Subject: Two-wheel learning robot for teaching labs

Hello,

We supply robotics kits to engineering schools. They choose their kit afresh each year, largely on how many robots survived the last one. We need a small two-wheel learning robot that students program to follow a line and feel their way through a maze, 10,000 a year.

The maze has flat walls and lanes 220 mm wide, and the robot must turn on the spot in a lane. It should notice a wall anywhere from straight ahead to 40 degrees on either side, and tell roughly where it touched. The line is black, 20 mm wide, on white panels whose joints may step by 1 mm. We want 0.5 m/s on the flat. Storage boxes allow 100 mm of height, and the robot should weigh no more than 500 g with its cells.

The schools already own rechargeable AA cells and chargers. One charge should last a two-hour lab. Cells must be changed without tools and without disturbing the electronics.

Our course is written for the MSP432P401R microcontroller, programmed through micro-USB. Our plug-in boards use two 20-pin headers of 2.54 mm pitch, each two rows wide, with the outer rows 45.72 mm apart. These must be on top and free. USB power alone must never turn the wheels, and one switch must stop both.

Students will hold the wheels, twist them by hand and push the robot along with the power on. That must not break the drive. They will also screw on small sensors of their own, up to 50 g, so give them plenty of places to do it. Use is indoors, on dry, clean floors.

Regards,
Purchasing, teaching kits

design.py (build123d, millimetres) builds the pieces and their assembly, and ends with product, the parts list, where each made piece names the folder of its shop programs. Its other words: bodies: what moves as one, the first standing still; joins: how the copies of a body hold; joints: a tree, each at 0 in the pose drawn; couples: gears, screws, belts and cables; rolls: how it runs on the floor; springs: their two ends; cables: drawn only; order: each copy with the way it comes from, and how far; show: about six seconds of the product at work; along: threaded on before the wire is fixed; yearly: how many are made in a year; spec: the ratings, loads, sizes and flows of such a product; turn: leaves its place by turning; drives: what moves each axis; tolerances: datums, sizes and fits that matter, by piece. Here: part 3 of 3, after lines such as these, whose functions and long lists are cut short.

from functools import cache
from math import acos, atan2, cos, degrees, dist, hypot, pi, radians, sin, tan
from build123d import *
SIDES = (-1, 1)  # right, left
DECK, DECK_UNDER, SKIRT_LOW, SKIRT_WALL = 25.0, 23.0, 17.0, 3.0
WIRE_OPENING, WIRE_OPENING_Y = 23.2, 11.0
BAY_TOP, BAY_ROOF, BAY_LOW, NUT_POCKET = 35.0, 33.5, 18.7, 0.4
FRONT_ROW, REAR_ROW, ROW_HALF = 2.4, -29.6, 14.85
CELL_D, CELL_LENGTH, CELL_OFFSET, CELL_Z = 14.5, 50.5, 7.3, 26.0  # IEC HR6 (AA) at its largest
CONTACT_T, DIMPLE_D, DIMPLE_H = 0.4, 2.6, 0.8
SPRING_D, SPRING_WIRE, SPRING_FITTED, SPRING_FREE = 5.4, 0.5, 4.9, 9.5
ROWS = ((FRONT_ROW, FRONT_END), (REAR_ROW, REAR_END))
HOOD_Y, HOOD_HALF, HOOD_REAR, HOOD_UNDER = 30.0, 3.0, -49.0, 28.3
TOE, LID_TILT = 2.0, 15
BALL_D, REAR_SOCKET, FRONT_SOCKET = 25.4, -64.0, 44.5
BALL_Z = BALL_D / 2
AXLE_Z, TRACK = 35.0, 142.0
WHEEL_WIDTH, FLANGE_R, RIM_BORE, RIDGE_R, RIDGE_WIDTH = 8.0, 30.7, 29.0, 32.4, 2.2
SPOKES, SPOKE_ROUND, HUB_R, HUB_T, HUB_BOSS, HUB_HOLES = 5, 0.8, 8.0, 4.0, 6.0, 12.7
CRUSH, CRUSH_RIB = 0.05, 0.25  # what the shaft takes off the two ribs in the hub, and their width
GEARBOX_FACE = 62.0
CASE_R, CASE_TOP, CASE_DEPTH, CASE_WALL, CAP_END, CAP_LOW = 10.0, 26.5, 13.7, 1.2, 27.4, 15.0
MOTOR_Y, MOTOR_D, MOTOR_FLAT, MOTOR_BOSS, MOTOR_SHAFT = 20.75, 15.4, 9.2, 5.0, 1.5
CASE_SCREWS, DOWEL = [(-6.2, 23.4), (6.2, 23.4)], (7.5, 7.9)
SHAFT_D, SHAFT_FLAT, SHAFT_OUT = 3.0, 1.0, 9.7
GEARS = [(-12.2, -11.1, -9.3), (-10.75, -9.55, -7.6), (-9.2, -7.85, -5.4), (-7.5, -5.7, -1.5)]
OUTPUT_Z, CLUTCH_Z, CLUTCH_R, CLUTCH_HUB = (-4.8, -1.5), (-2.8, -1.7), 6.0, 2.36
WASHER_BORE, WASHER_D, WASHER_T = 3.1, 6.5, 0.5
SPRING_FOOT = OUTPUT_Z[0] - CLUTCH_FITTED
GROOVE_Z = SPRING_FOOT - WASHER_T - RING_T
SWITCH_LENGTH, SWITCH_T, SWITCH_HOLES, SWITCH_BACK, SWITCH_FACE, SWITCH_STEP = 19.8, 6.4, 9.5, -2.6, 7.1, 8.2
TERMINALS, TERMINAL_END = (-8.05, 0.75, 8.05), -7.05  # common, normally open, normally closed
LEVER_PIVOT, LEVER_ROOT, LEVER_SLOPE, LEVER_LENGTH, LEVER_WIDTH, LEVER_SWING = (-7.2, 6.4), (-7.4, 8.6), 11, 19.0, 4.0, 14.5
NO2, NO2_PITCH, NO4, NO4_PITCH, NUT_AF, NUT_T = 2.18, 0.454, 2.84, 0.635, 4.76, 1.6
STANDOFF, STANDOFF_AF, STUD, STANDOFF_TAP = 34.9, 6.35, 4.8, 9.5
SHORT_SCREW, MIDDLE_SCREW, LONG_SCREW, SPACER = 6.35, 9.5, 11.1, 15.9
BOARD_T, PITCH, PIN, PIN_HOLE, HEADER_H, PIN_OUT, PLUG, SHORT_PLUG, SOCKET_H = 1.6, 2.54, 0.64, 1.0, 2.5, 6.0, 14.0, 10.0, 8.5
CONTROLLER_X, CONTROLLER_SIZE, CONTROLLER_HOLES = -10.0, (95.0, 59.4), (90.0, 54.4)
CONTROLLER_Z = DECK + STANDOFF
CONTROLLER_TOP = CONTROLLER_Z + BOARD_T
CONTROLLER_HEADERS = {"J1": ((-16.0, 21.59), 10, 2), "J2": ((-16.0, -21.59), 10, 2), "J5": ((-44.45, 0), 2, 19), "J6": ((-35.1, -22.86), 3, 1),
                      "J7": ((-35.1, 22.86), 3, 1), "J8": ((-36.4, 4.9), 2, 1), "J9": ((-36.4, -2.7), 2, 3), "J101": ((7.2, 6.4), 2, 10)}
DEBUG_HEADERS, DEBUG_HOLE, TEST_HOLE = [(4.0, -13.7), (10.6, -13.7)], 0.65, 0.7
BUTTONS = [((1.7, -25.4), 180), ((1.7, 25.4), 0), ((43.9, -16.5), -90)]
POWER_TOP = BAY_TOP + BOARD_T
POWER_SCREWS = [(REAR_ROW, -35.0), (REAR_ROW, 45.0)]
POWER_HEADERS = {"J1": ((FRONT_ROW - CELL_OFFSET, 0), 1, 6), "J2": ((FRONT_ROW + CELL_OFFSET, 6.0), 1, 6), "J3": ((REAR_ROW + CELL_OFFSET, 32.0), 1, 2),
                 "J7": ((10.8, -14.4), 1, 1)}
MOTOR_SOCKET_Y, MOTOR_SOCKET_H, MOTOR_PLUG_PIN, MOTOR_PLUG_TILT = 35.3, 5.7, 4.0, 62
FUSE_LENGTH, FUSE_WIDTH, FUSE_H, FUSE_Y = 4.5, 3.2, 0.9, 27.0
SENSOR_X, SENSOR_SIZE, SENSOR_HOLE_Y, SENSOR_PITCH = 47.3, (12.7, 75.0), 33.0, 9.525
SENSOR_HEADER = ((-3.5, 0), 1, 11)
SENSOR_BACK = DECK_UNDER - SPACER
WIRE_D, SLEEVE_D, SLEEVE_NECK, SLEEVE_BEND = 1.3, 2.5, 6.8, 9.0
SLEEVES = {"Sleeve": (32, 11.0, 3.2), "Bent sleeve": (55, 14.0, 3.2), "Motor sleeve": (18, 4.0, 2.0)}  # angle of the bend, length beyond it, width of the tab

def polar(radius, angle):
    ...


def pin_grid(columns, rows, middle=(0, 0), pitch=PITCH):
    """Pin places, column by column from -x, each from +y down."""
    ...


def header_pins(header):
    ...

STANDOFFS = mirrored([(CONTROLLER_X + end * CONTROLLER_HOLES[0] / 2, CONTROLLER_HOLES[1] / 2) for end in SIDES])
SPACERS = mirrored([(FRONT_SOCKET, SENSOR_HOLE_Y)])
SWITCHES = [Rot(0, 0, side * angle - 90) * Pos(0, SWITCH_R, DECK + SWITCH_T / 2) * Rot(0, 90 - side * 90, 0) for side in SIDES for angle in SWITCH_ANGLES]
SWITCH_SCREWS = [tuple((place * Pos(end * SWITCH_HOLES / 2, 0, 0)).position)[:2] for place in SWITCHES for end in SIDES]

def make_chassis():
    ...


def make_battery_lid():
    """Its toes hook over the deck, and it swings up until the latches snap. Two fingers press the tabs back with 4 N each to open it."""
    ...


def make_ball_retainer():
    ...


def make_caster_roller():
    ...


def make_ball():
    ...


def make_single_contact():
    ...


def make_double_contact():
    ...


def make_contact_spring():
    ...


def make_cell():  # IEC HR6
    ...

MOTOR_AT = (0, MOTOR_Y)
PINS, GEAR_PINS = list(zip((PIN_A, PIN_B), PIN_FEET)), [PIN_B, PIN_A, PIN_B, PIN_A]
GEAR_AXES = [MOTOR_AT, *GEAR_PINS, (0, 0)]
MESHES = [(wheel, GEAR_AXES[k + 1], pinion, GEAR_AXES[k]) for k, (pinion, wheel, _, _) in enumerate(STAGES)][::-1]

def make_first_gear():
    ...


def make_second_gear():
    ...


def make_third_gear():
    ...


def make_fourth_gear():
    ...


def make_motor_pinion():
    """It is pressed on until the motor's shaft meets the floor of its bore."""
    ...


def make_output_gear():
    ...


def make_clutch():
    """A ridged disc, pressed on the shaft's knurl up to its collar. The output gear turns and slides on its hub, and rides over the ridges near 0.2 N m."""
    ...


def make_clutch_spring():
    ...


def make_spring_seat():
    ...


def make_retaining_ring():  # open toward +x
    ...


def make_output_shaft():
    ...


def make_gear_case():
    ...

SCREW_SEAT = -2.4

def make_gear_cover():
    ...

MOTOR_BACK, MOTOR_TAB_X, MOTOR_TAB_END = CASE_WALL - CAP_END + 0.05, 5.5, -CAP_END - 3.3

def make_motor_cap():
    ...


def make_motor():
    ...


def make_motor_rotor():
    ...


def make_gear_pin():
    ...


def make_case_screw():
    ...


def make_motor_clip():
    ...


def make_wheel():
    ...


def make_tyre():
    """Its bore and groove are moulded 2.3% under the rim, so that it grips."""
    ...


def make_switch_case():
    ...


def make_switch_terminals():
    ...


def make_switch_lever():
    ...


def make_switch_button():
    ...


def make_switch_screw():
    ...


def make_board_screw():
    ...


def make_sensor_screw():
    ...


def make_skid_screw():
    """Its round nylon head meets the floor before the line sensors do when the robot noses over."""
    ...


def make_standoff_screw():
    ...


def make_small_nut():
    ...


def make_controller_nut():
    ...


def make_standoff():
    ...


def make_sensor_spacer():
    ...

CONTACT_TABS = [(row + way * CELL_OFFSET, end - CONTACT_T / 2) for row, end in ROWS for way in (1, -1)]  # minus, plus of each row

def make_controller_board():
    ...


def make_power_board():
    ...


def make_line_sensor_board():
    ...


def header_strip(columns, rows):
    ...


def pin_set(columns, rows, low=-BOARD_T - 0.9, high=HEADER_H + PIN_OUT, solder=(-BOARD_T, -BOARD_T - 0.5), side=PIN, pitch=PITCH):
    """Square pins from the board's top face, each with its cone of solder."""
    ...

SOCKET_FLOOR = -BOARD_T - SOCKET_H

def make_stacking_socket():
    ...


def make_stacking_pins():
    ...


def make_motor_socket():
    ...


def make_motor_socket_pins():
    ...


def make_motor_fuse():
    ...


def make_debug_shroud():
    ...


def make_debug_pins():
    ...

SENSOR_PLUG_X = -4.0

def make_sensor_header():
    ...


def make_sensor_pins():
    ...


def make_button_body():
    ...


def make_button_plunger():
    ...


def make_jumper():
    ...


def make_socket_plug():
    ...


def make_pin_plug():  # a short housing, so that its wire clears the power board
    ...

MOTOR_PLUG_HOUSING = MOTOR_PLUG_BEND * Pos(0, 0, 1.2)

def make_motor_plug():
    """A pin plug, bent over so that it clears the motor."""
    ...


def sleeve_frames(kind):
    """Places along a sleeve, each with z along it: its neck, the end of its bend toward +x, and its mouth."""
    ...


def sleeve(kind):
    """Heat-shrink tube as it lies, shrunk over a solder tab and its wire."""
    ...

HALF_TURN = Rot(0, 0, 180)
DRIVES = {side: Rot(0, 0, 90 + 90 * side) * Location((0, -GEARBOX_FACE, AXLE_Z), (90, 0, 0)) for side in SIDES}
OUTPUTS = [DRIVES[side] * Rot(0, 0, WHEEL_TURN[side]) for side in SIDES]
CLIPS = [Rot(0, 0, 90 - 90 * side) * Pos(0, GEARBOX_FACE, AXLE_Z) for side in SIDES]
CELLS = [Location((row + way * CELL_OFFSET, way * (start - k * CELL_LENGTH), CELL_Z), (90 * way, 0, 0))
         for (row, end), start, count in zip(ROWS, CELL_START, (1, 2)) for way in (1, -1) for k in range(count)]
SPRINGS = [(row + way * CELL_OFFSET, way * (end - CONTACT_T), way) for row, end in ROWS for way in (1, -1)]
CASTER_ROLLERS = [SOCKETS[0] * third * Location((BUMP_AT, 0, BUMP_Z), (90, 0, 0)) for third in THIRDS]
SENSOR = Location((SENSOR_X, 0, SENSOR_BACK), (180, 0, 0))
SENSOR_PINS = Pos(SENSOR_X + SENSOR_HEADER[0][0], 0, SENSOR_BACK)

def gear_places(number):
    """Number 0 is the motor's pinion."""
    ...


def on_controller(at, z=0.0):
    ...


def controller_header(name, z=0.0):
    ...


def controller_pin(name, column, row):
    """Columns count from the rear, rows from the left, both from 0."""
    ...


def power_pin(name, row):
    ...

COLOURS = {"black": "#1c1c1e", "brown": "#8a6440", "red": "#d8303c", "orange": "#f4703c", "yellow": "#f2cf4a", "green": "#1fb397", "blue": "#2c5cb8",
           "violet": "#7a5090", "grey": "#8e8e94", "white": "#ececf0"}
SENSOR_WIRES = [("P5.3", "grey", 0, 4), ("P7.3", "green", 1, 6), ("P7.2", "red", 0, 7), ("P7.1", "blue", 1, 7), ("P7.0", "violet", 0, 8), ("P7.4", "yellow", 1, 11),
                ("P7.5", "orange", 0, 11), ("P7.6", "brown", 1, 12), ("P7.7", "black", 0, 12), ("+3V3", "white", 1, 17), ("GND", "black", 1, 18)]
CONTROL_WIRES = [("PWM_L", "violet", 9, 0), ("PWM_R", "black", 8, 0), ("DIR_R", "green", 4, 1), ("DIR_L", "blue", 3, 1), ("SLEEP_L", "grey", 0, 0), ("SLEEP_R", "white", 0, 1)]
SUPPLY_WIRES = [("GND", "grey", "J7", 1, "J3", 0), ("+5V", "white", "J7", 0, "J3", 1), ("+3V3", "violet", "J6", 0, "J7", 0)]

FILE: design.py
# Bump switches, in their order: colour, column and row of the left stacking socket, and row of the ground header
BUMP_WIRES = [("brown", 6, 1, 5), ("red", 5, 1, 4), ("orange", 4, 0, 3), ("blue", 3, 1, 0), ("green", 2, 0, 1), ("yellow", 2, 1, 2)]
# The leads of each switch, from its common and from its normally open terminal: sleeve, how it is turned on the tab, and the wire's way on from it
BUMP_LEADS = [("Sleeve", -31, [(24.5, -27, 33.5), (24.5, -15, 37), (25, -4, 47)]), ("Bent sleeve", -18, [(40.5, -21, 37), (33, -8, 43)]),
              ("Sleeve", -4, [(39.7, -26, 28.9), (39.3, -18, 29.5), (36, -8.5, 33), (29, -1.5, 42.5)]), ("Sleeve", -35, [(35.5, -12, 37), (29.5, -2.5, 46)]),
              ("Sleeve", -43, [(37.5, -8, 38), (31.5, -0.5, 45)]), ("Sleeve", -92, [(40, -7, 39), (33.5, 1, 45)]),
              ("Bent sleeve", 4, [(40.2, 26.5, 28.8), (38.8, 20, 28.6), (35, 15, 29.5), (29, 9, 37)]), ("Bent sleeve", 20, [(41.5, 23.5, 36), (35, 17.5, 37), (26.5, 11.5, 43)]),
              ("Bent sleeve", 6, [(39, 13.5, 30), (32, 8, 32.5), (28, 5, 41)]), ("Sleeve", 45, [(35.5, 12, 37.5), (28, 6.5, 44)]),
              ("Sleeve", 60, [(41, 12, 34), (38, 3.5, 32), (32.5, 0.5, 36.5), (28.5, 1, 44)]), ("Sleeve", 105, [(37, 9, 39.5), (28, 4.5, 45.5)])]

TOP_PLUGS = [controller_pin("J5", column, row) for _, _, column, row in SENSOR_WIRES] + [controller_pin(name, column, 0) for _, _, name, column, *_ in SUPPLY_WIRES]
POWER_PLUGS = [p for header in POWER_HEADERS.values() for p in header_pins(header)]
UNDER_PLUGS = [controller_pin("J2", column, row) for _, _, column, row in CONTROL_WIRES] + [controller_pin("J1", w[1], w[2]) for w in BUMP_WIRES]
MOTOR_PLUGS = {(side, end): Location((end * 2.5 * PITCH, side * MOTOR_SOCKET_Y, POWER_TOP + MOTOR_SOCKET_H), (0, 0, 90 + 90 * side)) for side in SIDES for end in SIDES}
TABS = [place * Pos(x, SWITCH_BACK) * Rot(90, 0, 0) for place in SWITCHES for x in TERMINALS[:2]]
MOTOR_TABS = {(side, end): DRIVES[side] * Pos(-side * end * MOTOR_TAB_X, MOTOR_Y, -CAP_END) * Rot(180, 0, 90 + 90 * side) for side, end in MOTOR_PLUGS}
SLEEVE_PLACES = {kind: [tab * Rot(0, 0, turn) for tab, (own, turn, _) in zip(TABS, BUMP_LEADS) if own == kind] for kind in SLEEVES} | {"Motor sleeve": list(MOTOR_TABS.values())}
JUMPERS = [(name, (CONTROLLER_HEADERS[name][0][0], y)) for name in ("J101", "J9", "J8") for _, y in header_pins(CONTROLLER_HEADERS[name])[:CONTROLLER_HEADERS[name][2]]]
TOP_PLUG_END, POWER_PLUG_END = CONTROLLER_TOP + HEADER_H + PLUG, POWER_TOP + HEADER_H + PLUG
UNDER_PLUG_END = CONTROLLER_TOP + SOCKET_FLOOR - SHORT_PLUG
SENSOR_PLUG_END = SENSOR_X + SENSOR_HEADER[0][0] + SENSOR_PLUG_X - PLUG

# ---------------------------------------------------------------- wiring

UP, DOWN, FORE, AFT = (0, 0, 1), (0, 0, -1), (1, 0, 0), (-1, 0, 0)


def cable(colour, way):
    """A wire through points; one given as (point, direction) keeps that direction, the others follow their neighbours."""
    points = [Vector(p[0] if len(p) == 2 else p) for p in way]
    through = []
    for k, given in enumerate(way):
        steps = [(b - a).normalized() for a, b in zip(points, points[1:])][max(k - 1, 0):k + 1]
        heading = Vector(given[1]) if len(given) == 2 else steps[0] + steps[-1]
        through.append(["frame", [round(v, 2) for v in points[k]], [round(v, 3) for v in heading.normalized()]])
    return {"d": WIRE_D, "finish": COLOURS[colour] + " plastic", "through": through}


def into(at, z, heading):
    """The last stretch of a wire, into its plug."""
    return [((*at, z), heading), ((*at, z + 2 * heading[2]), heading)]


def out_of(at, z, heading):
    return [((*at, z - 2 * heading[2]), heading), ((*at, z), heading)]


def sensor_wire(k):
    _, colour, column, row = SENSOR_WIRES[k]
    x, y = controller_pin("J5", column, row)
    pin, gap, low = (5 - k) * PITCH, (5 - k) * 1.4, SENSOR_BACK + HEADER_H / 2
    riser, lane, level = WIRE_OPENING - 2, -9 - 1.4 * (k // 2), 49.2 + 1.4 * (k % 2)
    reach, crown, lean = 15 + 2 * column, TOP_PLUG_END + 5.1 + 0.4 * column, min(0, -0.6 * (y + 12))
    return cable(colour, [((SENSOR_PLUG_END + 2, pin, low), AFT), ((SENSOR_PLUG_END, pin, low), AFT), ((riser, 0.95 * pin, low + 4.6), (0, -0.025 * pin, 1)), ((riser, gap, DECK), UP),
                          ((riser, 0.7 * gap - 4, level - 8), UP), (11.5, lane + 5.4, level), ((-3, lane, level), AFT), ((-14, lane, level), AFT), ((-38, lane, level - 5), AFT),
                          (-58, (lane + y + lean) / 2, level - 1), (x - reach + 1, y + 1.35 * lean, CONTROLLER_TOP + 1), (x - reach + 1, y + lean, TOP_PLUG_END - 2),
                          ((x - 5.5, y + 0.25 * lean, crown), (1, -0.06 * lean, 0)), *into((x, y), TOP_PLUG_END, DOWN)])


def control_wire(k):
    _, colour, column, row = CONTROL_WIRES[k]
    (x, y), (hx, hy) = controller_pin("J2", column, row), power_pin("J1", k)
    low, crown, out = UNDER_PLUG_END - 4.1, POWER_PLUG_END + 4.2, -29.5 - 1.35 * (5 - k)
    start = [((x - 2.5, y - 3.3, low), (-0.6, -0.8, 0))] if column else []
    middle = [((max(-40, -29 - 5 * k), out, low + 2), AFT), ((-44 - 0.4 * k, out, 45), (0, 0.25, 1))] if column else [((x - 4, y - 1.2, low), (-1, -0.3, 0)), (-47, y - 5 - row, 44)]
    return cable(colour, [*out_of((x, y), UNDER_PLUG_END, DOWN), *start, *middle, (-42, -27 + 0.3 * k, 52 - 0.3 * k) if column else (-46, -22 - row, 50),
                          (-41.5, -16.5, 54 - 0.4 * k), (-31, hy - 3, 55), ((hx - 4.3, hy, crown), FORE), *into((hx, hy), POWER_PLUG_END, DOWN)])


def supply_wire(k):
    _, colour, name, column, header, row = SUPPLY_WIRES[k]
    (x, y), (hx, hy) = controller_pin(name, column, 0), power_pin(header, row)
    crown, out = POWER_PLUG_END + 4.2, x / 2 - 19.5
    if y > 0:
        way = [(x + 1, y + 5, TOP_PLUG_END + 7), ((out - 1, 35, TOP_PLUG_END + 9), (0.1, 1, 0)), ((out, 40, TOP_PLUG_END + 3), DOWN), (out, 36.5, 72), (out + 0.5, 33.5, 63),
               ((-35, hy, crown), FORE), ((hx - 4.3, hy, crown), FORE)]
    else:
        way = [((x - 9, y - 0.5, TOP_PLUG_END + 6), AFT), (-68, y - 1, TOP_PLUG_END - 1), (-69.5, y, 67), (-63, -17, 57), (-52, -13.5, 52), (-45.5, -19, 47.5), (-44.5, -27, 46),
               (-39.5, -34.5, 46), ((-30, -37.5, 46), FORE), (-18, -35, 49), (-10, -28, 54), (-6.5, -20, 58), ((hx - 4.3, hy - 1, crown), (1, 0.25, 0))]
    return cable(colour, [*out_of((x, y), TOP_PLUG_END, UP), *way, *into((hx, hy), POWER_PLUG_END, DOWN)])


def along(place, z=0.0, way=1):
    """A point on a place's z axis, with that axis as its heading."""
    return tuple((place * Pos(0, 0, z)).position), tuple(way * place.z_axis.direction)


def through_sleeve(kind, place, tab_length):
    """The first stretch of a wire, from the tip of the tab that it is soldered to."""
    return [along(place, tab_length), *[along(place * frame) for frame in sleeve_frames(kind)]]


def bump_wire(lead):
    k, (kind, turn, way) = lead // 2, BUMP_LEADS[lead]
    colour, column, row, ground = BUMP_WIRES[k]
    (x, y), (hx, hy) = controller_pin("J1", column, row), power_pin("J2", ground)
    fan = (k if k < 3 else 8 - k) - 2.5
    to_ground = [(21.5, hy, 53), ((hx + 4.3, hy, POWER_PLUG_END + 4.2), AFT), *into((hx, hy), POWER_PLUG_END, DOWN)]
    to_port = [(20, 12 + 0.8 * fan, 47.5 + 0.3 * fan), ((8, 17 + 0.3 * fan, 44.5 + 1.35 * fan), AFT), (-6, 22 + 0.5 * fan, 43 + fan), (-16.5 + 0.6 * fan, 37, 47),
               ((-27, 40.5, 58.5 + fan), AFT), ((-36 - 0.8 * fan, 38, 48), DOWN), ((x - 1.2, y + 4, UNDER_PLUG_END - 4.1), (0.3, -1, 0)), *into((x, y), UNDER_PLUG_END, UP)]
    return cable(colour, through_sleeve(kind, TABS[lead] * Rot(0, 0, turn), SWITCH_BACK - TERMINAL_END) + way + (to_port if lead % 2 else to_ground))


def motor_wire(side, end):
    """The lead from a motor's rear tab (end -1) or front tab, in a loop to its plug."""
    front = [((14.5, 14.5, 56), (1, -0.3, 0)), ((19.5, 15.5, 51.8), (0, 0.45, -1)), ((14.5, 18.5, 48), (-1, 0.2, 0))]
    rear = [((-1, 13.5, 56), (0.15, -1, 0)), ((-5.2, 8.8, 55.8), (-1, 0, -0.1)), ((-9.4, 13.5, 54), (0.15, 1, -0.4))]
    loop = [((x, side * y, z), (dx, side * dy, dz)) for (x, y, z), (dx, dy, dz) in (front if end > 0 else rear)]
    plug = MOTOR_PLUGS[side, end] * MOTOR_PLUG_HOUSING
    return cable("red" if end * side < 0 else "black", [*through_sleeve("Motor sleeve", MOTOR_TABS[side, end], -CAP_END - MOTOR_TAB_END),
                                                        *loop, along(plug, SHORT_PLUG, -1), along(plug, SHORT_PLUG - 2, -1)])


if __name__ == "__main__":
    chassis, battery_lid, ball = make_chassis(), make_battery_lid(), make_ball()
    ball_retainer, single_contact, double_contact = make_ball_retainer(), make_single_contact(), make_double_contact()
    contact_spring, cell, motor_clip = make_contact_spring(), make_cell(), make_motor_clip()
    gear_case, gear_cover, motor_cap = make_gear_case(), make_gear_cover(), make_motor_cap()
    motor, motor_rotor, motor_pinion = make_motor(), make_motor_rotor(), make_motor_pinion()
    first_gear, second_gear, third_gear = make_first_gear(), make_second_gear(), make_third_gear()
    fourth_gear, output_gear, clutch = make_fourth_gear(), make_output_gear(), make_clutch()
    clutch_spring, retaining_ring = make_clutch_spring(), make_retaining_ring()
    output_shaft, gear_pin, case_screw = make_output_shaft(), make_gear_pin(), make_case_screw()
    wheel, tyre, switch_case = make_wheel(), make_tyre(), make_switch_case()
    switch_terminals, switch_lever, switch_button = make_switch_terminals(), make_switch_lever(), make_switch_button()
    switch_screw, small_nut, power_board = make_switch_screw(), make_small_nut(), make_power_board()
    board_screw, motor_socket, motor_socket_pins = make_board_screw(), make_motor_socket(), make_motor_socket_pins()
    motor_plug, standoff, standoff_screw = make_motor_plug(), make_standoff(), make_standoff_screw()
    motor_fuse = make_motor_fuse()
    controller_board, controller_nut, stacking_socket = make_controller_board(), make_controller_nut(), make_stacking_socket()
    stacking_pins, debug_shroud, debug_pins = make_stacking_pins(), make_debug_shroud(), make_debug_pins()
    button_body, button_plunger, jumper = make_button_body(), make_button_plunger(), make_jumper()
    sensor_spacer, sensor_screw, line_sensor_board = make_sensor_spacer(), make_sensor_screw(), make_line_sensor_board()
    sensor_header, sensor_pins, socket_plug = make_sensor_header(), make_sensor_pins(), make_socket_plug()
    pin_plug, caster_roller, spring_seat, skid_screw = make_pin_plug(), make_caster_roller(), make_spring_seat(), make_skid_screw()
    strips = {size: (header_strip(*size), pin_set(*size)) for size in ((2, 19), (2, 10), (2, 3), (2, 1), (3, 1), (1, 6), (1, 1))}
    power_strips = [Pos(*POWER_HEADERS[name][0], POWER_TOP) for name in ("J1", "J2")]
    three_pins = [controller_header("J6"), controller_header("J7")]
    two_pins = [controller_header("J8"), Pos(*POWER_HEADERS["J3"][0], POWER_TOP) * Rot(0, 0, 90)]
    one_pin = Pos(*POWER_HEADERS["J7"][0], POWER_TOP)
    motor_sockets = [Pos(0, side * MOTOR_SOCKET_Y, POWER_TOP) for side in SIDES]
    buttons = [on_controller(at) * Rot(0, 0, turn) for at, turn in BUTTONS]
    sleeves = {kind: sleeve(kind) for kind in SLEEVES}
    hanging = Rot(180, 0, 0)
    plugs = [Pos(*at, TOP_PLUG_END - PLUG) for at in TOP_PLUGS] + [Pos(*at, POWER_PLUG_END - PLUG) for at in POWER_PLUGS] + \
            [SENSOR_PINS * Location((SENSOR_PLUG_X, y, HEADER_H / 2), (0, -90, 0)) for _, y in pin_grid(1, 11)]
    assembly = Compound(children=[
        Location() * chassis,  # Chassis-1
        Location() * battery_lid,  # Battery lid-1
        Pos(REAR_SOCKET, 0, BALL_Z) * ball,  # Caster ball-1
        Pos(REAR_SOCKET, 0, BALL_Z) * ball_retainer,  # Ball retainer-1
        *[place * caster_roller for place in CASTER_ROLLERS],  # Caster roller
        *[Location((x, y + CONTACT_T / 2, CELL_Z), (90, 0, 0)) * single_contact for x, y in CONTACT_TABS],  # Single contact
        *[Pos(row, -end, CELL_Z) * HALF_TURN * Rot(90, 0, 0) * double_contact for row, end in ROWS],  # Double contact
        *[Location((x, y, CELL_Z), (90 * way, 0, 0)) * contact_spring for x, y, way in SPRINGS],  # Contact spring
        *[place * cell for place in CELLS],  # Cell
        *[place * motor_clip for place in CLIPS],  # Motor clip
        *[place * gear_case for place in DRIVES.values()],  # Gear case
        *[place * gear_cover for place in DRIVES.values()],  # Gear cover
        *[place * motor_cap for place in DRIVES.values()],  # Motor cap
        *[place * motor for place in DRIVES.values()],  # Motor
        *[place * Pos(*MOTOR_AT) * motor_rotor for place in DRIVES.values()],  # Motor rotor
        *[place * motor_pinion for place in gear_places(0)],  # Motor pinion
        *[place * first_gear for place in gear_places(1)],  # First gear
        *[place * second_gear for place in gear_places(2)],  # Second gear
        *[place * third_gear for place in gear_places(3)],  # Third gear
        *[place * fourth_gear for place in gear_places(4)],  # Fourth gear
        *[place * output_gear for place in OUTPUTS],  # Output gear
        *[place * clutch for place in OUTPUTS],  # Clutch
        *[place * Pos(0, 0, SPRING_FOOT) * clutch_spring for place in OUTPUTS],  # Clutch spring
        *[place * Pos(0, 0, SPRING_FOOT - WASHER_T) * spring_seat for place in OUTPUTS],  # Spring seat
        *[place * Pos(0, 0, GROOVE_Z) * retaining_ring for place in OUTPUTS],  # Retaining ring
        *[place * output_shaft for place in OUTPUTS],  # Output shaft
        *[place * Pos(*at, foot) * gear_pin for place in DRIVES.values() for at, foot in PINS],  # Gear pin
        *[place * Pos(*at, SCREW_SEAT) * case_screw for place in DRIVES.values() for at in CASE_SCREWS],  # Case screw
        *[place * Pos(0, 0, TRACK / 2 - GEARBOX_FACE) * wheel for place in OUTPUTS],  # Wheel
        *[place * Pos(0, 0, TRACK / 2 - GEARBOX_FACE) * tyre for place in OUTPUTS],  # Tyre
        *[place * switch_case for place in SWITCHES],  # Bump switch
        *[place * switch_terminals for place in SWITCHES],  # Switch terminals
        *[place * switch_lever for place in SWITCHES],  # Switch lever
        *[place * switch_button for place in SWITCHES],  # Switch button
        *[place * sleeves["Sleeve"] for place in SLEEVE_PLACES["Sleeve"]],  # Sleeve
        *[place * sleeves["Bent sleeve"] for place in SLEEVE_PLACES["Bent sleeve"]],  # Bent sleeve
        *[place * sleeves["Motor sleeve"] for place in SLEEVE_PLACES["Motor sleeve"]],  # Motor sleeve
        *[Pos(*at, DECK + SWITCH_T) * switch_screw for at in SWITCH_SCREWS],  # Switch screw
        *[Pos(*at, DECK_UNDER - NUT_T) * small_nut for at in SWITCH_SCREWS],  # Nut
        Pos(0, 0, BAY_TOP) * power_board,  # Power board-1
        *[Pos(*at, POWER_TOP) * board_screw for at in POWER_SCREWS],  # Board screw
        *[Pos(*at, BAY_ROOF + NUT_POCKET - NUT_T) * Rot(0, 0, 30) * small_nut for at in POWER_SCREWS],  # Nut
        *[place * strips[1, 6][0] for place in power_strips],  # Header 1x6
        *[place * strips[1, 6][1] for place in power_strips],  # Pins 1x6
        one_pin * strips[1, 1][0],  # Header 1x1-1
        one_pin * strips[1, 1][1],  # Pins 1x1-1
        *[place * motor_socket for place in motor_sockets],  # Motor socket
        *[place * motor_socket_pins for place in motor_sockets],  # Motor socket pins
        *[Pos(FRONT_ROW, side * FUSE_Y, POWER_TOP) * motor_fuse for side in SIDES],  # Motor fuse
        *[place * motor_plug for place in MOTOR_PLUGS.values()],  # Motor plug
        *[Pos(*at, DECK) * standoff for at in STANDOFFS],  # Standoff
        *[Pos(*at, DECK_UNDER) * hanging * standoff_screw for at in STANDOFFS],  # Standoff screw
        Pos(CONTROLLER_X, 0, CONTROLLER_Z) * controller_board,  # Controller board-1
        *[Pos(*at, CONTROLLER_TOP) * controller_nut for at in STANDOFFS],  # Controller nut
        *[controller_header(name) * stacking_socket for name in ("J1", "J2")],  # Stacking socket
        *[controller_header(name) * stacking_pins for name in ("J1", "J2")],  # Stacking pins
        controller_header("J5") * strips[2, 19][0],  # Header 2x19-1
        controller_header("J5") * strips[2, 19][1],  # Pins 2x19-1
        controller_header("J101") * strips[2, 10][0],  # Header 2x10-1
        controller_header("J101") * strips[2, 10][1],  # Pins 2x10-1
        controller_header("J9") * strips[2, 3][0],  # Header 2x3-1
        controller_header("J9") * strips[2, 3][1],  # Pins 2x3-1
        *[place * strips[2, 1][0] for place in two_pins],  # Header 1x2
        *[place * strips[2, 1][1] for place in two_pins],  # Pins 1x2
        *[place * strips[3, 1][0] for place in three_pins],  # Header 1x3
        *[place * strips[3, 1][1] for place in three_pins],  # Pins 1x3
        *[on_controller(at) * debug_shroud for at in DEBUG_HEADERS],  # Debug header
        *[on_controller(at) * debug_pins for at in DEBUG_HEADERS],  # Debug pins
        *[place * button_body for place in buttons],  # Side button
        *[place * button_plunger for place in buttons],  # Button plunger
        *[on_controller(at, HEADER_H) * jumper for _, at in JUMPERS],  # Jumper
        *[Pos(*at, SENSOR_BACK) * sensor_spacer for at in SPACERS],  # Sensor spacer
        *[Pos(*at, DECK) * sensor_screw for at in SPACERS],  # Sensor screw
        *[Pos(*at, SENSOR_BACK - BOARD_T) * hanging * skid_screw for at in SPACERS],  # Skid screw
        SENSOR * line_sensor_board,  # Line sensor board-1
        SENSOR_PINS * sensor_header,  # Sensor header-1
        SENSOR_PINS * sensor_pins,  # Sensor pins-1
        *[place * socket_plug for place in plugs],  # Socket plug
        *[Pos(*at, UNDER_PLUG_END + SHORT_PLUG) * hanging * pin_plug for at in UNDER_PLUGS],  # Pin plug
    ])


# ---------------------------------------------------------------- product

def copies(name, first, last=None):
    return [f"{name}-{n}" for n in (range(1, first + 1) if last is None else range(first, last + 1))]


def put(names, way=None, travel=30):
    return {"put": [names] if isinstance(names, str) else names, **({"from": list(way), "travel": travel} if way else {})}


def own(name, material, finish):
    return {name: {"folder": name.lower().replace(" ", "_"), "material": material, "finish": finish}}


def bought(name, what, material, finish, **more):
    return {name: {"bought": what, "material": material, "finish": finish, **more}}


def thread(male, d, pitch, z0, z1):
    return {"male": male, "d": d, "pitch": pitch, "from": [0, 0, z0], "to": [0, 0, z1]}


def header(body, pins, what, plating="tin"):
    return {**bought(body, what, "PBT-GF30", BLACK), **bought(pins, what, "brass C260", plating)}


RED, WHITE, BLACK, STEEL = "#ee2330 plastic", "#f1eff5 plastic", "#232326 plastic", "zinc steel"
ACETAL = "acetal (POM)"
NAMES = dict(zip(SIDES, ("right", "left")))
GEAR_NAMES = ["First gear", "Second gear", "Third gear", "Fourth gear"]
MOTOR = "brushed DC motor 4.5 V 18000 rpm 1.25 A stall, flat can, double shaft with a knurled end"
SWITCH = "snap-action switch KW11 with roller lever and inner return spring, 5 A 250 V"
CONTROLLER_PARTS = [("Stacking socket-1", "Stacking pins-1", DOWN), ("Stacking socket-2", "Stacking pins-2", DOWN), ("Header 2x19-1", "Pins 2x19-1", UP), ("Header 2x10-1", "Pins 2x10-1", UP),
                    ("Header 2x3-1", "Pins 2x3-1", UP), ("Header 1x2-1", "Pins 1x2-1", UP), ("Header 1x3-1", "Pins 1x3-1", UP), ("Header 1x3-2", "Pins 1x3-2", UP),
                    ("Debug header-1", "Debug pins-1", UP), ("Debug header-2", "Debug pins-2", UP)] + [(f"Button plunger-{n}", f"Side button-{n}", UP) for n in (1, 2, 3)]
POWER_PARTS = [("Header 1x6-1", "Pins 1x6-1", UP), ("Header 1x6-2", "Pins 1x6-2", UP), ("Header 1x2-2", "Pins 1x2-2", UP), ("Header 1x1-1", "Pins 1x1-1", UP),
               ("Motor socket-1", "Motor socket pins-1", UP), ("Motor socket-2", "Motor socket pins-2", UP)]
PLUG_PINS = ["Pins 2x19-1"] * 11 + ["Pins 1x3-2"] * 2 + ["Pins 1x3-1"] + ["Pins 1x6-1"] * 6 + ["Pins 1x6-2"] * 6 + ["Pins 1x2-2"] * 2 + ["Pins 1x1-1"] + ["Sensor pins-1"] * 11
JUMPER_PINS = {"J101": "Pins 2x10-1", "J9": "Pins 2x3-1", "J8": "Pins 1x2-1"}
SPRUNG = ["Single contact-1", "Double contact-1", "Single contact-3", "Double contact-2"]

bodies, joints, couples, drives, joins, springs, drive_steps = {"frame": []}, [], [], [], [], [], []
for n, side in enumerate(SIDES, 1):
    name, out, inward = NAMES[side], (0, side, 0), (0, -side, 0)
    train = [f"{name} wheel", *[f"{name} gear {k}" for k in (4, 3, 2, 1)], f"{name} rotor"]
    toothed = [f"{gear}-{n}" for gear in ("Output gear", *GEAR_NAMES[::-1], "Motor pinion")]
    bodies.update({body: [gear] for body, gear in zip(train, toothed)})
    bodies[train[0]] += [f"{part}-{n}" for part in ("Clutch", "Clutch spring", "Spring seat", "Retaining ring", "Output shaft", "Wheel", "Tyre")]
    bodies[train[-1]] += [f"Motor rotor-{n}"]
    for body, at, z in zip(train, GEAR_AXES[::-1], [0, *[step for _, step, _ in GEARS[::-1]], -CASE_DEPTH]):
        joints.append({"name": body, "type": "hinge", "on": "frame", "moves": body, "at": list((DRIVES[side] * Pos(*at, z)).position), "axis": [0, 1, 0]})
    couples += [{"follows": train[k + 1], "drive": train[k], "ratio": -wheel / pinion, "between": [toothed[k + 1], toothed[k]]} for k, (wheel, _, pinion, _) in enumerate(MESHES)]
    drives.append({"joint": train[0], "by": [f"Motor-{n}", f"Motor rotor-{n}"], "rated": 0.045, "peak": 0.18, "speed": 900})  # at 4.5 V
    ends = [[train[0], list((DRIVES[side] * Pos(0, 0, z)).position)] for z in (SPRING_FOOT, OUTPUT_Z[0])]
    springs.append({"copy": f"Clutch spring-{n}", "from": ends[0], "to": ends[1]})
    pins, screws = copies("Gear pin", 2 * n - 1, 2 * n), copies("Case screw", 2 * n - 1, 2 * n)
    joins += [[f"{a}-{n}", f"{b}-{n}", how] for a, b, how in (("Motor pinion", "Motor rotor", "press"), ("Clutch", "Output shaft", "press"), ("Wheel", "Output shaft", "press"),
                                                              ("Tyre", "Wheel", "press"), ("Motor cap", "Gear case", "snap"), ("Gear cover", "Motor clip", "snap"),
                                                              ("Gear case", "Motor clip", "snap"), ("Retaining ring", "Output shaft", "snap"))]
    joins += [[f"Motor clip-{n}", "Chassis-1", "snap"], *[[pin, f"Gear case-{n}", "press"] for pin in pins]]
    joins += [[copy, f"Motor-{n}", "press"] for copy in copies("Motor sleeve", 2 * n - 1, 2 * n)]
    drive_steps += [
        {"group": f"{name} output", "steps": [put(f"Output shaft-{n}"), put(f"Clutch-{n}", inward, 14), put(f"Output gear-{n}", inward, 14),
                                              put(f"Clutch spring-{n}", inward, 10), put(f"Spring seat-{n}", inward, 5), put(f"Retaining ring-{n}", -OUTPUTS[n - 1].x_axis.direction, 6)]},
        {"group": f"{name} motor", "steps": [put([f"Motor-{n}", f"Motor rotor-{n}"]), put(f"Motor pinion-{n}", out, 6)]},
        {"group": f"{name} gearmotor", "steps": [put(f"Gear case-{n}"), put(pins, out, 18), *[put(f"{gear}-{n}", out, 16) for gear in GEAR_NAMES], put(f"@{name} output", out, 16),
                                                 put(f"Gear cover-{n}", out, 20), put(screws, out, 15), put(f"@{name} motor", inward, 10), put(f"Motor cap-{n}", inward, 26),
                                                 put(copies("Motor sleeve", 2 * n - 1, 2 * n), inward, 5)]},
        {"group": f"{name} road wheel", "steps": [put(f"Wheel-{n}"), put(f"Tyre-{n}", out, 12)]},
        put(f"Motor clip-{n}", UP, 25), put(f"@{name} gearmotor", UP, 45), put(f"@{name} road wheel", out, 15)]

BUMPERS = [f"{NAMES[side]} {which} bumper" for side in SIDES for which in ("outer", "middle", "inner")]
switch_steps = []
for n, (name, place) in enumerate(zip(BUMPERS, SWITCHES), 1):
    bodies[name] = [f"Switch lever-{n}", f"Switch button-{n}"]
    joints.append({"name": name, "type": "hinge", "on": "frame", "moves": name, "at": list((place * Pos(*LEVER_PIVOT)).position), "axis": list(-place.z_axis.direction), "range": [0, LEVER_SWING]})
    leads = range(2 * n - 2, 2 * n)
    sleeve_copies = [f"{BUMP_LEADS[k][0]}-{[lead[0] for lead in BUMP_LEADS[:k + 1]].count(BUMP_LEADS[k][0])}" for k in leads]
    joins += [[copy, f"Switch terminals-{n}", "press"] for copy in sleeve_copies]
    switch_steps += [{"group": name, "steps": [put([f"{part}-{n}" for part in ("Bump switch", "Switch terminals", "Switch lever", "Switch button")]),
                                               *[put(copy, TABS[k].z_axis.direction, 6) for copy, k in zip(sleeve_copies, leads)]]}, put(f"@{name}", UP, 15)]
bodies["ball"] = ["Caster ball-1"]
joints.append({"name": "caster", "type": "ball", "on": "frame", "moves": "ball", "at": [REAR_SOCKET, 0, BALL_Z], "axis": [0, 1, 0]})
for n, place in enumerate(CASTER_ROLLERS, 1):
    bodies[f"roller {n}"] = [f"Caster roller-{n}"]
    joints.append({"name": f"roller {n}", "type": "hinge", "on": "frame", "moves": f"roller {n}", "at": list(place.position), "axis": list(place.z_axis.direction)})

joins += [["Battery lid-1", "Chassis-1", "snap"], ["Ball retainer-1", "Chassis-1", "snap"], ["Sensor pins-1", "Line sensor board-1", "solder"]]
joins += [[contact_plate, "Power board-1", "solder"] for contact_plate in copies("Single contact", 4)]
joins += [[fuse, "Power board-1", "solder"] for fuse in copies("Motor fuse", 2)]
joins += [[contact_plate, "Chassis-1", "snap"] for contact_plate in copies("Double contact", 2)]
joins += [[spring, plate, "solder"] for spring, plate in zip(copies("Contact spring", 4), SPRUNG)]  # by their end coils, round a dimple
joins += [[pins, "Controller board-1", "solder"] for _, pins, _ in CONTROLLER_PARTS] + [[pins, "Power board-1", "solder"] for _, pins, _ in POWER_PARTS]
joins += [[plug, pins, "press"] for plug, pins in zip(copies("Socket plug", len(PLUG_PINS)), PLUG_PINS)]
joins += [[plug, f"Stacking socket-{2 - k // 6}", "press"] for k, plug in enumerate(copies("Pin plug", len(UNDER_PLUGS)))]
joins += [[plug, f"Motor socket-{1 + k // 2}", "press"] for k, plug in enumerate(copies("Motor plug", 4))]
joins += [[jumper, JUMPER_PINS[name], "press"] for jumper, (name, _) in zip(copies("Jumper", len(JUMPERS)), JUMPERS)]
springs += [{"copy": spring, "from": ["frame", [x, y, CELL_Z]], "to": ["frame", [x, y - way * SPRING_FITTED, CELL_Z]]} for spring, (x, y, way) in zip(copies("Contact spring", 4), SPRINGS)]

product = {
    "name": "Two-wheel learning robot",
    "yearly": 10000,
    "pieces": {
        **own("Chassis", "ABS", RED), **own("Battery lid", "ABS", RED), **own("Motor clip", "ABS", RED), **own("Ball retainer", "ABS", RED), **own("Caster roller", "PA6", BLACK),
        **own("Wheel", "ABS", WHITE), **own("Tyre", "silicone", "black rubber"),
        **own("Gear case", ACETAL, WHITE), **own("Gear cover", ACETAL, WHITE), **own("Motor cap", ACETAL, WHITE),
        **own("Motor pinion", "PA6", WHITE), **own("First gear", ACETAL, WHITE), **own("Second gear", "PA6", WHITE), **own("Third gear", ACETAL, WHITE),
        **own("Fourth gear", ACETAL, WHITE), **own("Output gear", ACETAL, WHITE), **own("Clutch", ACETAL, WHITE), **own("Output shaft", "stainless steel 303", "stainless steel"),
        **own("Single contact", "steel DC01", "nickel"), **own("Double contact", "steel DC01", "nickel"), **own("Contact spring", "spring steel", "nickel"),
        **own("Clutch spring", "spring steel", "steel"),
        **own("Controller board", "FR4", "red"), **own("Power board", "FR4", "black"), **own("Line sensor board", "FR4", "green"),
        **bought("Caster ball", "hardened steel ball 25.4", "steel C45", "steel"),
        **bought("Cell", "NiMH cell AA 1.2 V 1900 mAh", "steel DC01", "#3f9a4a paint", grams=27),
        **bought("Motor", MOTOR, "steel DC01", STEEL, grams=7), **bought("Motor rotor", MOTOR, "steel C45", "steel", grams=3),
        "Gear pin": {"bought": "ISO2338 1.5x12"}, "Case screw": {"bought": "TAPPING 2.2x9.5"}, "Retaining ring": {"bought": "DIN6799 2.3"},
        **bought("Bump switch", SWITCH, "PBT-GF30", BLACK, grams=1.7), **bought("Switch terminals", SWITCH, "brass C260", "silver"),
        **bought("Switch lever", SWITCH, "stainless steel 304", "stainless steel"), **bought("Switch button", SWITCH, "PBT-GF30", BLACK),
        **bought("Switch screw", "pan head screw 2-56 x 7/16, cross recess, nylon locking patch", "cold-heading steel C10C", STEEL, threads=[thread(True, NO2, NO2_PITCH, 0, -LONG_SCREW)]),
        **bought("Board screw", "pan head screw 2-56 x 1/4, cross recess, nylon locking patch", "cold-heading steel C10C", STEEL, threads=[thread(True, NO2, NO2_PITCH, 0, -SHORT_SCREW)]),
        **bought("Sensor screw", "pan head screw 2-56 x 1/4, slotted, nylon locking patch", "cold-heading steel C10C", STEEL, threads=[thread(True, NO2, NO2_PITCH, 0, -SHORT_SCREW)]),
        **bought("Skid screw", "nylon thumb screw 2-56 x 1/4, slotted round head 3/16 x 1/8", "PA6", WHITE, threads=[thread(True, NO2, NO2_PITCH, 0, -SHORT_SCREW)]),
        **bought("Spring seat", "flat washer 3.1 x 6.5 x 0.5", "stainless steel 304", "stainless steel"),
        **bought("Standoff screw", "pan head screw 4-40 x 3/8, cross recess", "cold-heading steel C10C", STEEL, threads=[thread(True, NO4, NO4_PITCH, 0, -MIDDLE_SCREW)]),
        **bought("Nut", "hex nut 2-56", "cold-heading steel C10C", STEEL, threads=[thread(False, NO2, NO2_PITCH, 0, NUT_T)]),
        **bought("Controller nut", "hex nut 4-40, small pattern", "cold-heading steel C10C", STEEL, threads=[thread(False, NO4, NO4_PITCH, 0, NUT_T)]),
        **bought("Standoff", "nylon hex standoff 4-40 x 1 3/8, male-female", "PA6", WHITE, threads=[thread(False, NO4, NO4_PITCH, 0, STANDOFF_TAP), thread(True, NO4, NO4_PITCH, STANDOFF, STANDOFF + STUD)]),

        **bought("Sensor spacer", "aluminium hex standoff 2-56 x 5/8, tapped through", "aluminium 6061-T6", "aluminium", threads=[thread(False, NO2, NO2_PITCH, 0, SPACER)]),
        **header("Stacking socket", "Stacking pins", "stacking header 2x10, 2.54 mm", "gold"), **header("Debug header", "Debug pins", "shrouded header 2x5, 1.27 mm", "gold"),
        **header("Sensor header", "Sensor pins", "right-angle pin header 1x11, 2.54 mm"), **header("Motor socket", "Motor socket pins", "low socket header 1x6, 2.54 mm, 3 A"),
        **{name: entry for size in ("2x19", "2x10", "2x3", "1x1", "1x2", "1x3", "1x6") for name, entry in header(f"Header {size}", f"Pins {size}", f"pin header {size}, 2.54 mm").items()},
        **bought("Side button", "side-operated tactile switch 12 V 50 mA", "PA6-GF30", "#f2ebe0 plastic"), **bought("Button plunger", "side-operated tactile switch 12 V 50 mA", "PA6-GF30", BLACK),
        **{name: entry for kind in SLEEVES for name, entry in bought(kind, f"polyolefin heat-shrink sleeve {SLEEVES[kind][2] * 1.5:g} mm, cut to length", "LDPE", "#303034 plastic", flexible=True).items()},
        **bought("Jumper", "shorting jumper 2.54 mm, 3 A", "PBT-GF30", BLACK),
        **bought("Motor fuse", "resettable fuse, holds 0.3 A, trips from 0.6 A, 3 ohms at most, surface-mounted 4.5 x 3.2", "FR4", "green"),
        **bought("Socket plug", "crimp socket connector 1x1, 2.54 mm, 3 A", "PBT-GF30", BLACK), **bought("Pin plug", "crimp pin connector 1x1, 2.54 mm, 3 A, short housing", "PBT-GF30", BLACK),
        **bought("Motor plug", "crimp pin connector 1x1, 2.54 mm, 3 A, short housing, pin bent over", "PBT-GF30", BLACK),
    },
    "bodies": bodies,
    "joins": joins,
    "joints": joints,
    "couples": couples,
    "drives": drives,
    "rolls": {"along": [1, 0, 0], "wheels": [["right wheel", "Tyre-1"], ["left wheel", "Tyre-2"], ["caster.turn", "Caster ball-1"]]},
    "springs": springs,
    # The sizes that set the wheel's grip: the shaft's flat, and the circle of the two ribs in the hub
    "tolerances": {"Output shaft": {"features": [{"at": [0, SHAFT_FLAT, SHAFT_OUT / 2], "place": 0.02}]},
                   "Wheel": {"features": [{"at": [*polar(SHAFT_D / 2 - CRUSH, 225), -HUB_T], "d": SHAFT_D - 2 * CRUSH, "size": [-0.035, 0.035]}]}},
    # Rails: VBAT, 7.2 V from six cells, 2.8 A at most, through the contact tabs, a resettable fuse, the reverse guard and the power switch;
    #   5 V, 0.3 A from the power board's converter and a Schottky diode, by the white and grey wires to the controller, where USB joins it through a second diode;
    #   3.3 V, 0.25 A from the controller's regulator, by the violet wire to the bridges' logic and by the sensor's white and black wires.
    # The slide switches the power on and off, and with the slide on the button toggles it: either alone cuts both drives. USB feeds only the logic.
    # Each motor: its DRV8838 bridge of 1.8 A and a resettable fuse, by a red and a black lead, soldered to the motor and plugged into its socket.
    #   A duty of 62%, and a little more for the fuse's drop, gives it its 4.5 V;
    #   held, it first draws 0.68 to 1.25 A, by the fuse's resistance; near 1.4 A its clutch slips. The bridges short the winding to brake.
    # Bridge inputs: six wires from the right stacking socket. Bump switches: one wire each to port 4 in the left socket, one to the ground header.
    # Line sensor: eight channels to port 7 and its lamp switch to P5.3, on the end header. There are no encoders or fans.
    "cables": [*[sensor_wire(k) for k in range(11)], *[control_wire(k) for k in range(6)], *[supply_wire(k) for k in range(3)],
               *[bump_wire(lead) for lead in range(len(BUMP_LEADS))], *[motor_wire(side, end) for side, end in MOTOR_PLUGS]],
    "order": [
        put("Chassis-1"),
        *[{"group": f"sprung contact {n}", "steps": [put(plate), put(f"Contact spring-{n}", (0, -SPRINGS[n - 1][2], 0), 8)]} for n, plate in enumerate(SPRUNG, 1)],
        put("@sprung contact 2", DOWN, 20), put("@sprung contact 4", DOWN, 20), put("@sprung contact 1", UP, 20), put("@sprung contact 3", UP, 20),
        put(["Single contact-2", "Single contact-4"], UP, 20),
        {"group": "power board", "steps": [put("Power board-1"), put(copies("Motor fuse", 2), UP, 8), *[put([body, pins], way, 8) for body, pins, way in POWER_PARTS]]},
        put("@power board", UP), put(copies("Board screw", 2), UP, 12), put(copies("Nut", 13, 14), DOWN, 20),
        put(copies("Caster roller", 3), DOWN, 12), put("Caster ball-1", DOWN), put("Ball retainer-1", DOWN),
        *switch_steps,
        put(copies("Switch screw", 12), UP, 15), put(copies("Nut", 12), DOWN, 12),
        put(copies("Sensor spacer", 2), DOWN, 15), put(copies("Sensor screw", 2), UP, 15),
        {"group": "line sensor", "steps": [put("Line sensor board-1"), put(["Sensor header-1", "Sensor pins-1"], UP, 8), *[put(plug, AFT, 10) for plug in copies("Socket plug", 30, 40)]]},
        put("@line sensor", DOWN, 15), put(copies("Skid screw", 2), DOWN, 12),
        put(copies("Motor plug", 4), UP, 8),
        *drive_steps,
        *[put(plug, UP, 12) for plug in copies("Socket plug", 15, 29)],
        {"group": "controller", "steps": [put("Controller board-1"), *[put([body, pins], way, 14) for body, pins, way in CONTROLLER_PARTS],
                                          put(copies("Standoff", 4), DOWN, 10), put(copies("Controller nut", 4), UP, 12),
                                          *[put(jumper, UP, 10) for jumper in copies("Jumper", len(JUMPERS))], *[put(plug, DOWN, 10) for plug in copies("Pin plug", len(UNDER_PLUGS))]]},
        put("@controller", UP, 60), put(copies("Standoff screw", 4), DOWN, 15),
        *[put(plug, UP, 12) for plug in copies("Socket plug", 14)],
        *[put(cell, DOWN, 25) for cell in copies("Cell", len(CELLS))],
        {"put": ["Battery lid-1"], "turn": {"at": [HOOD_REAR, 0, DECK_UNDER], "axis": [0, 1, 0], "angle": LID_TILT}, "path": [[1.6, 0, 0], [0, 0, -20]]},
    ],
    "show": [{"move": {"roll": 200}, "seconds": 1.5}, {"move": {**dict.fromkeys(BUMPERS[:3], LEVER_SWING), "roll": 204}, "seconds": 0.3},
             {"move": {**dict.fromkeys(BUMPERS[:3], 0), "roll": 200}, "seconds": 0.3}, {"move": {"roll": 100}, "seconds": 0.9},
             {"move": {"roll": 320}, "seconds": 1.5}, {"move": {**dict.fromkeys(BUMPERS[3:], LEVER_SWING), "roll": 324}, "seconds": 0.3},
             {"move": {**dict.fromkeys(BUMPERS[3:], 0), "roll": 320}, "seconds": 0.3}, {"move": {"roll": 220}, "seconds": 0.9}],
    "spec": {"size": [None, TRACK + WHEEL_WIDTH, None], "grams": 465, "volts": 7.2,
             "loads": [{"joint": drive["joint"], "newton_metres": drive["peak"]} for drive in drives]},
}
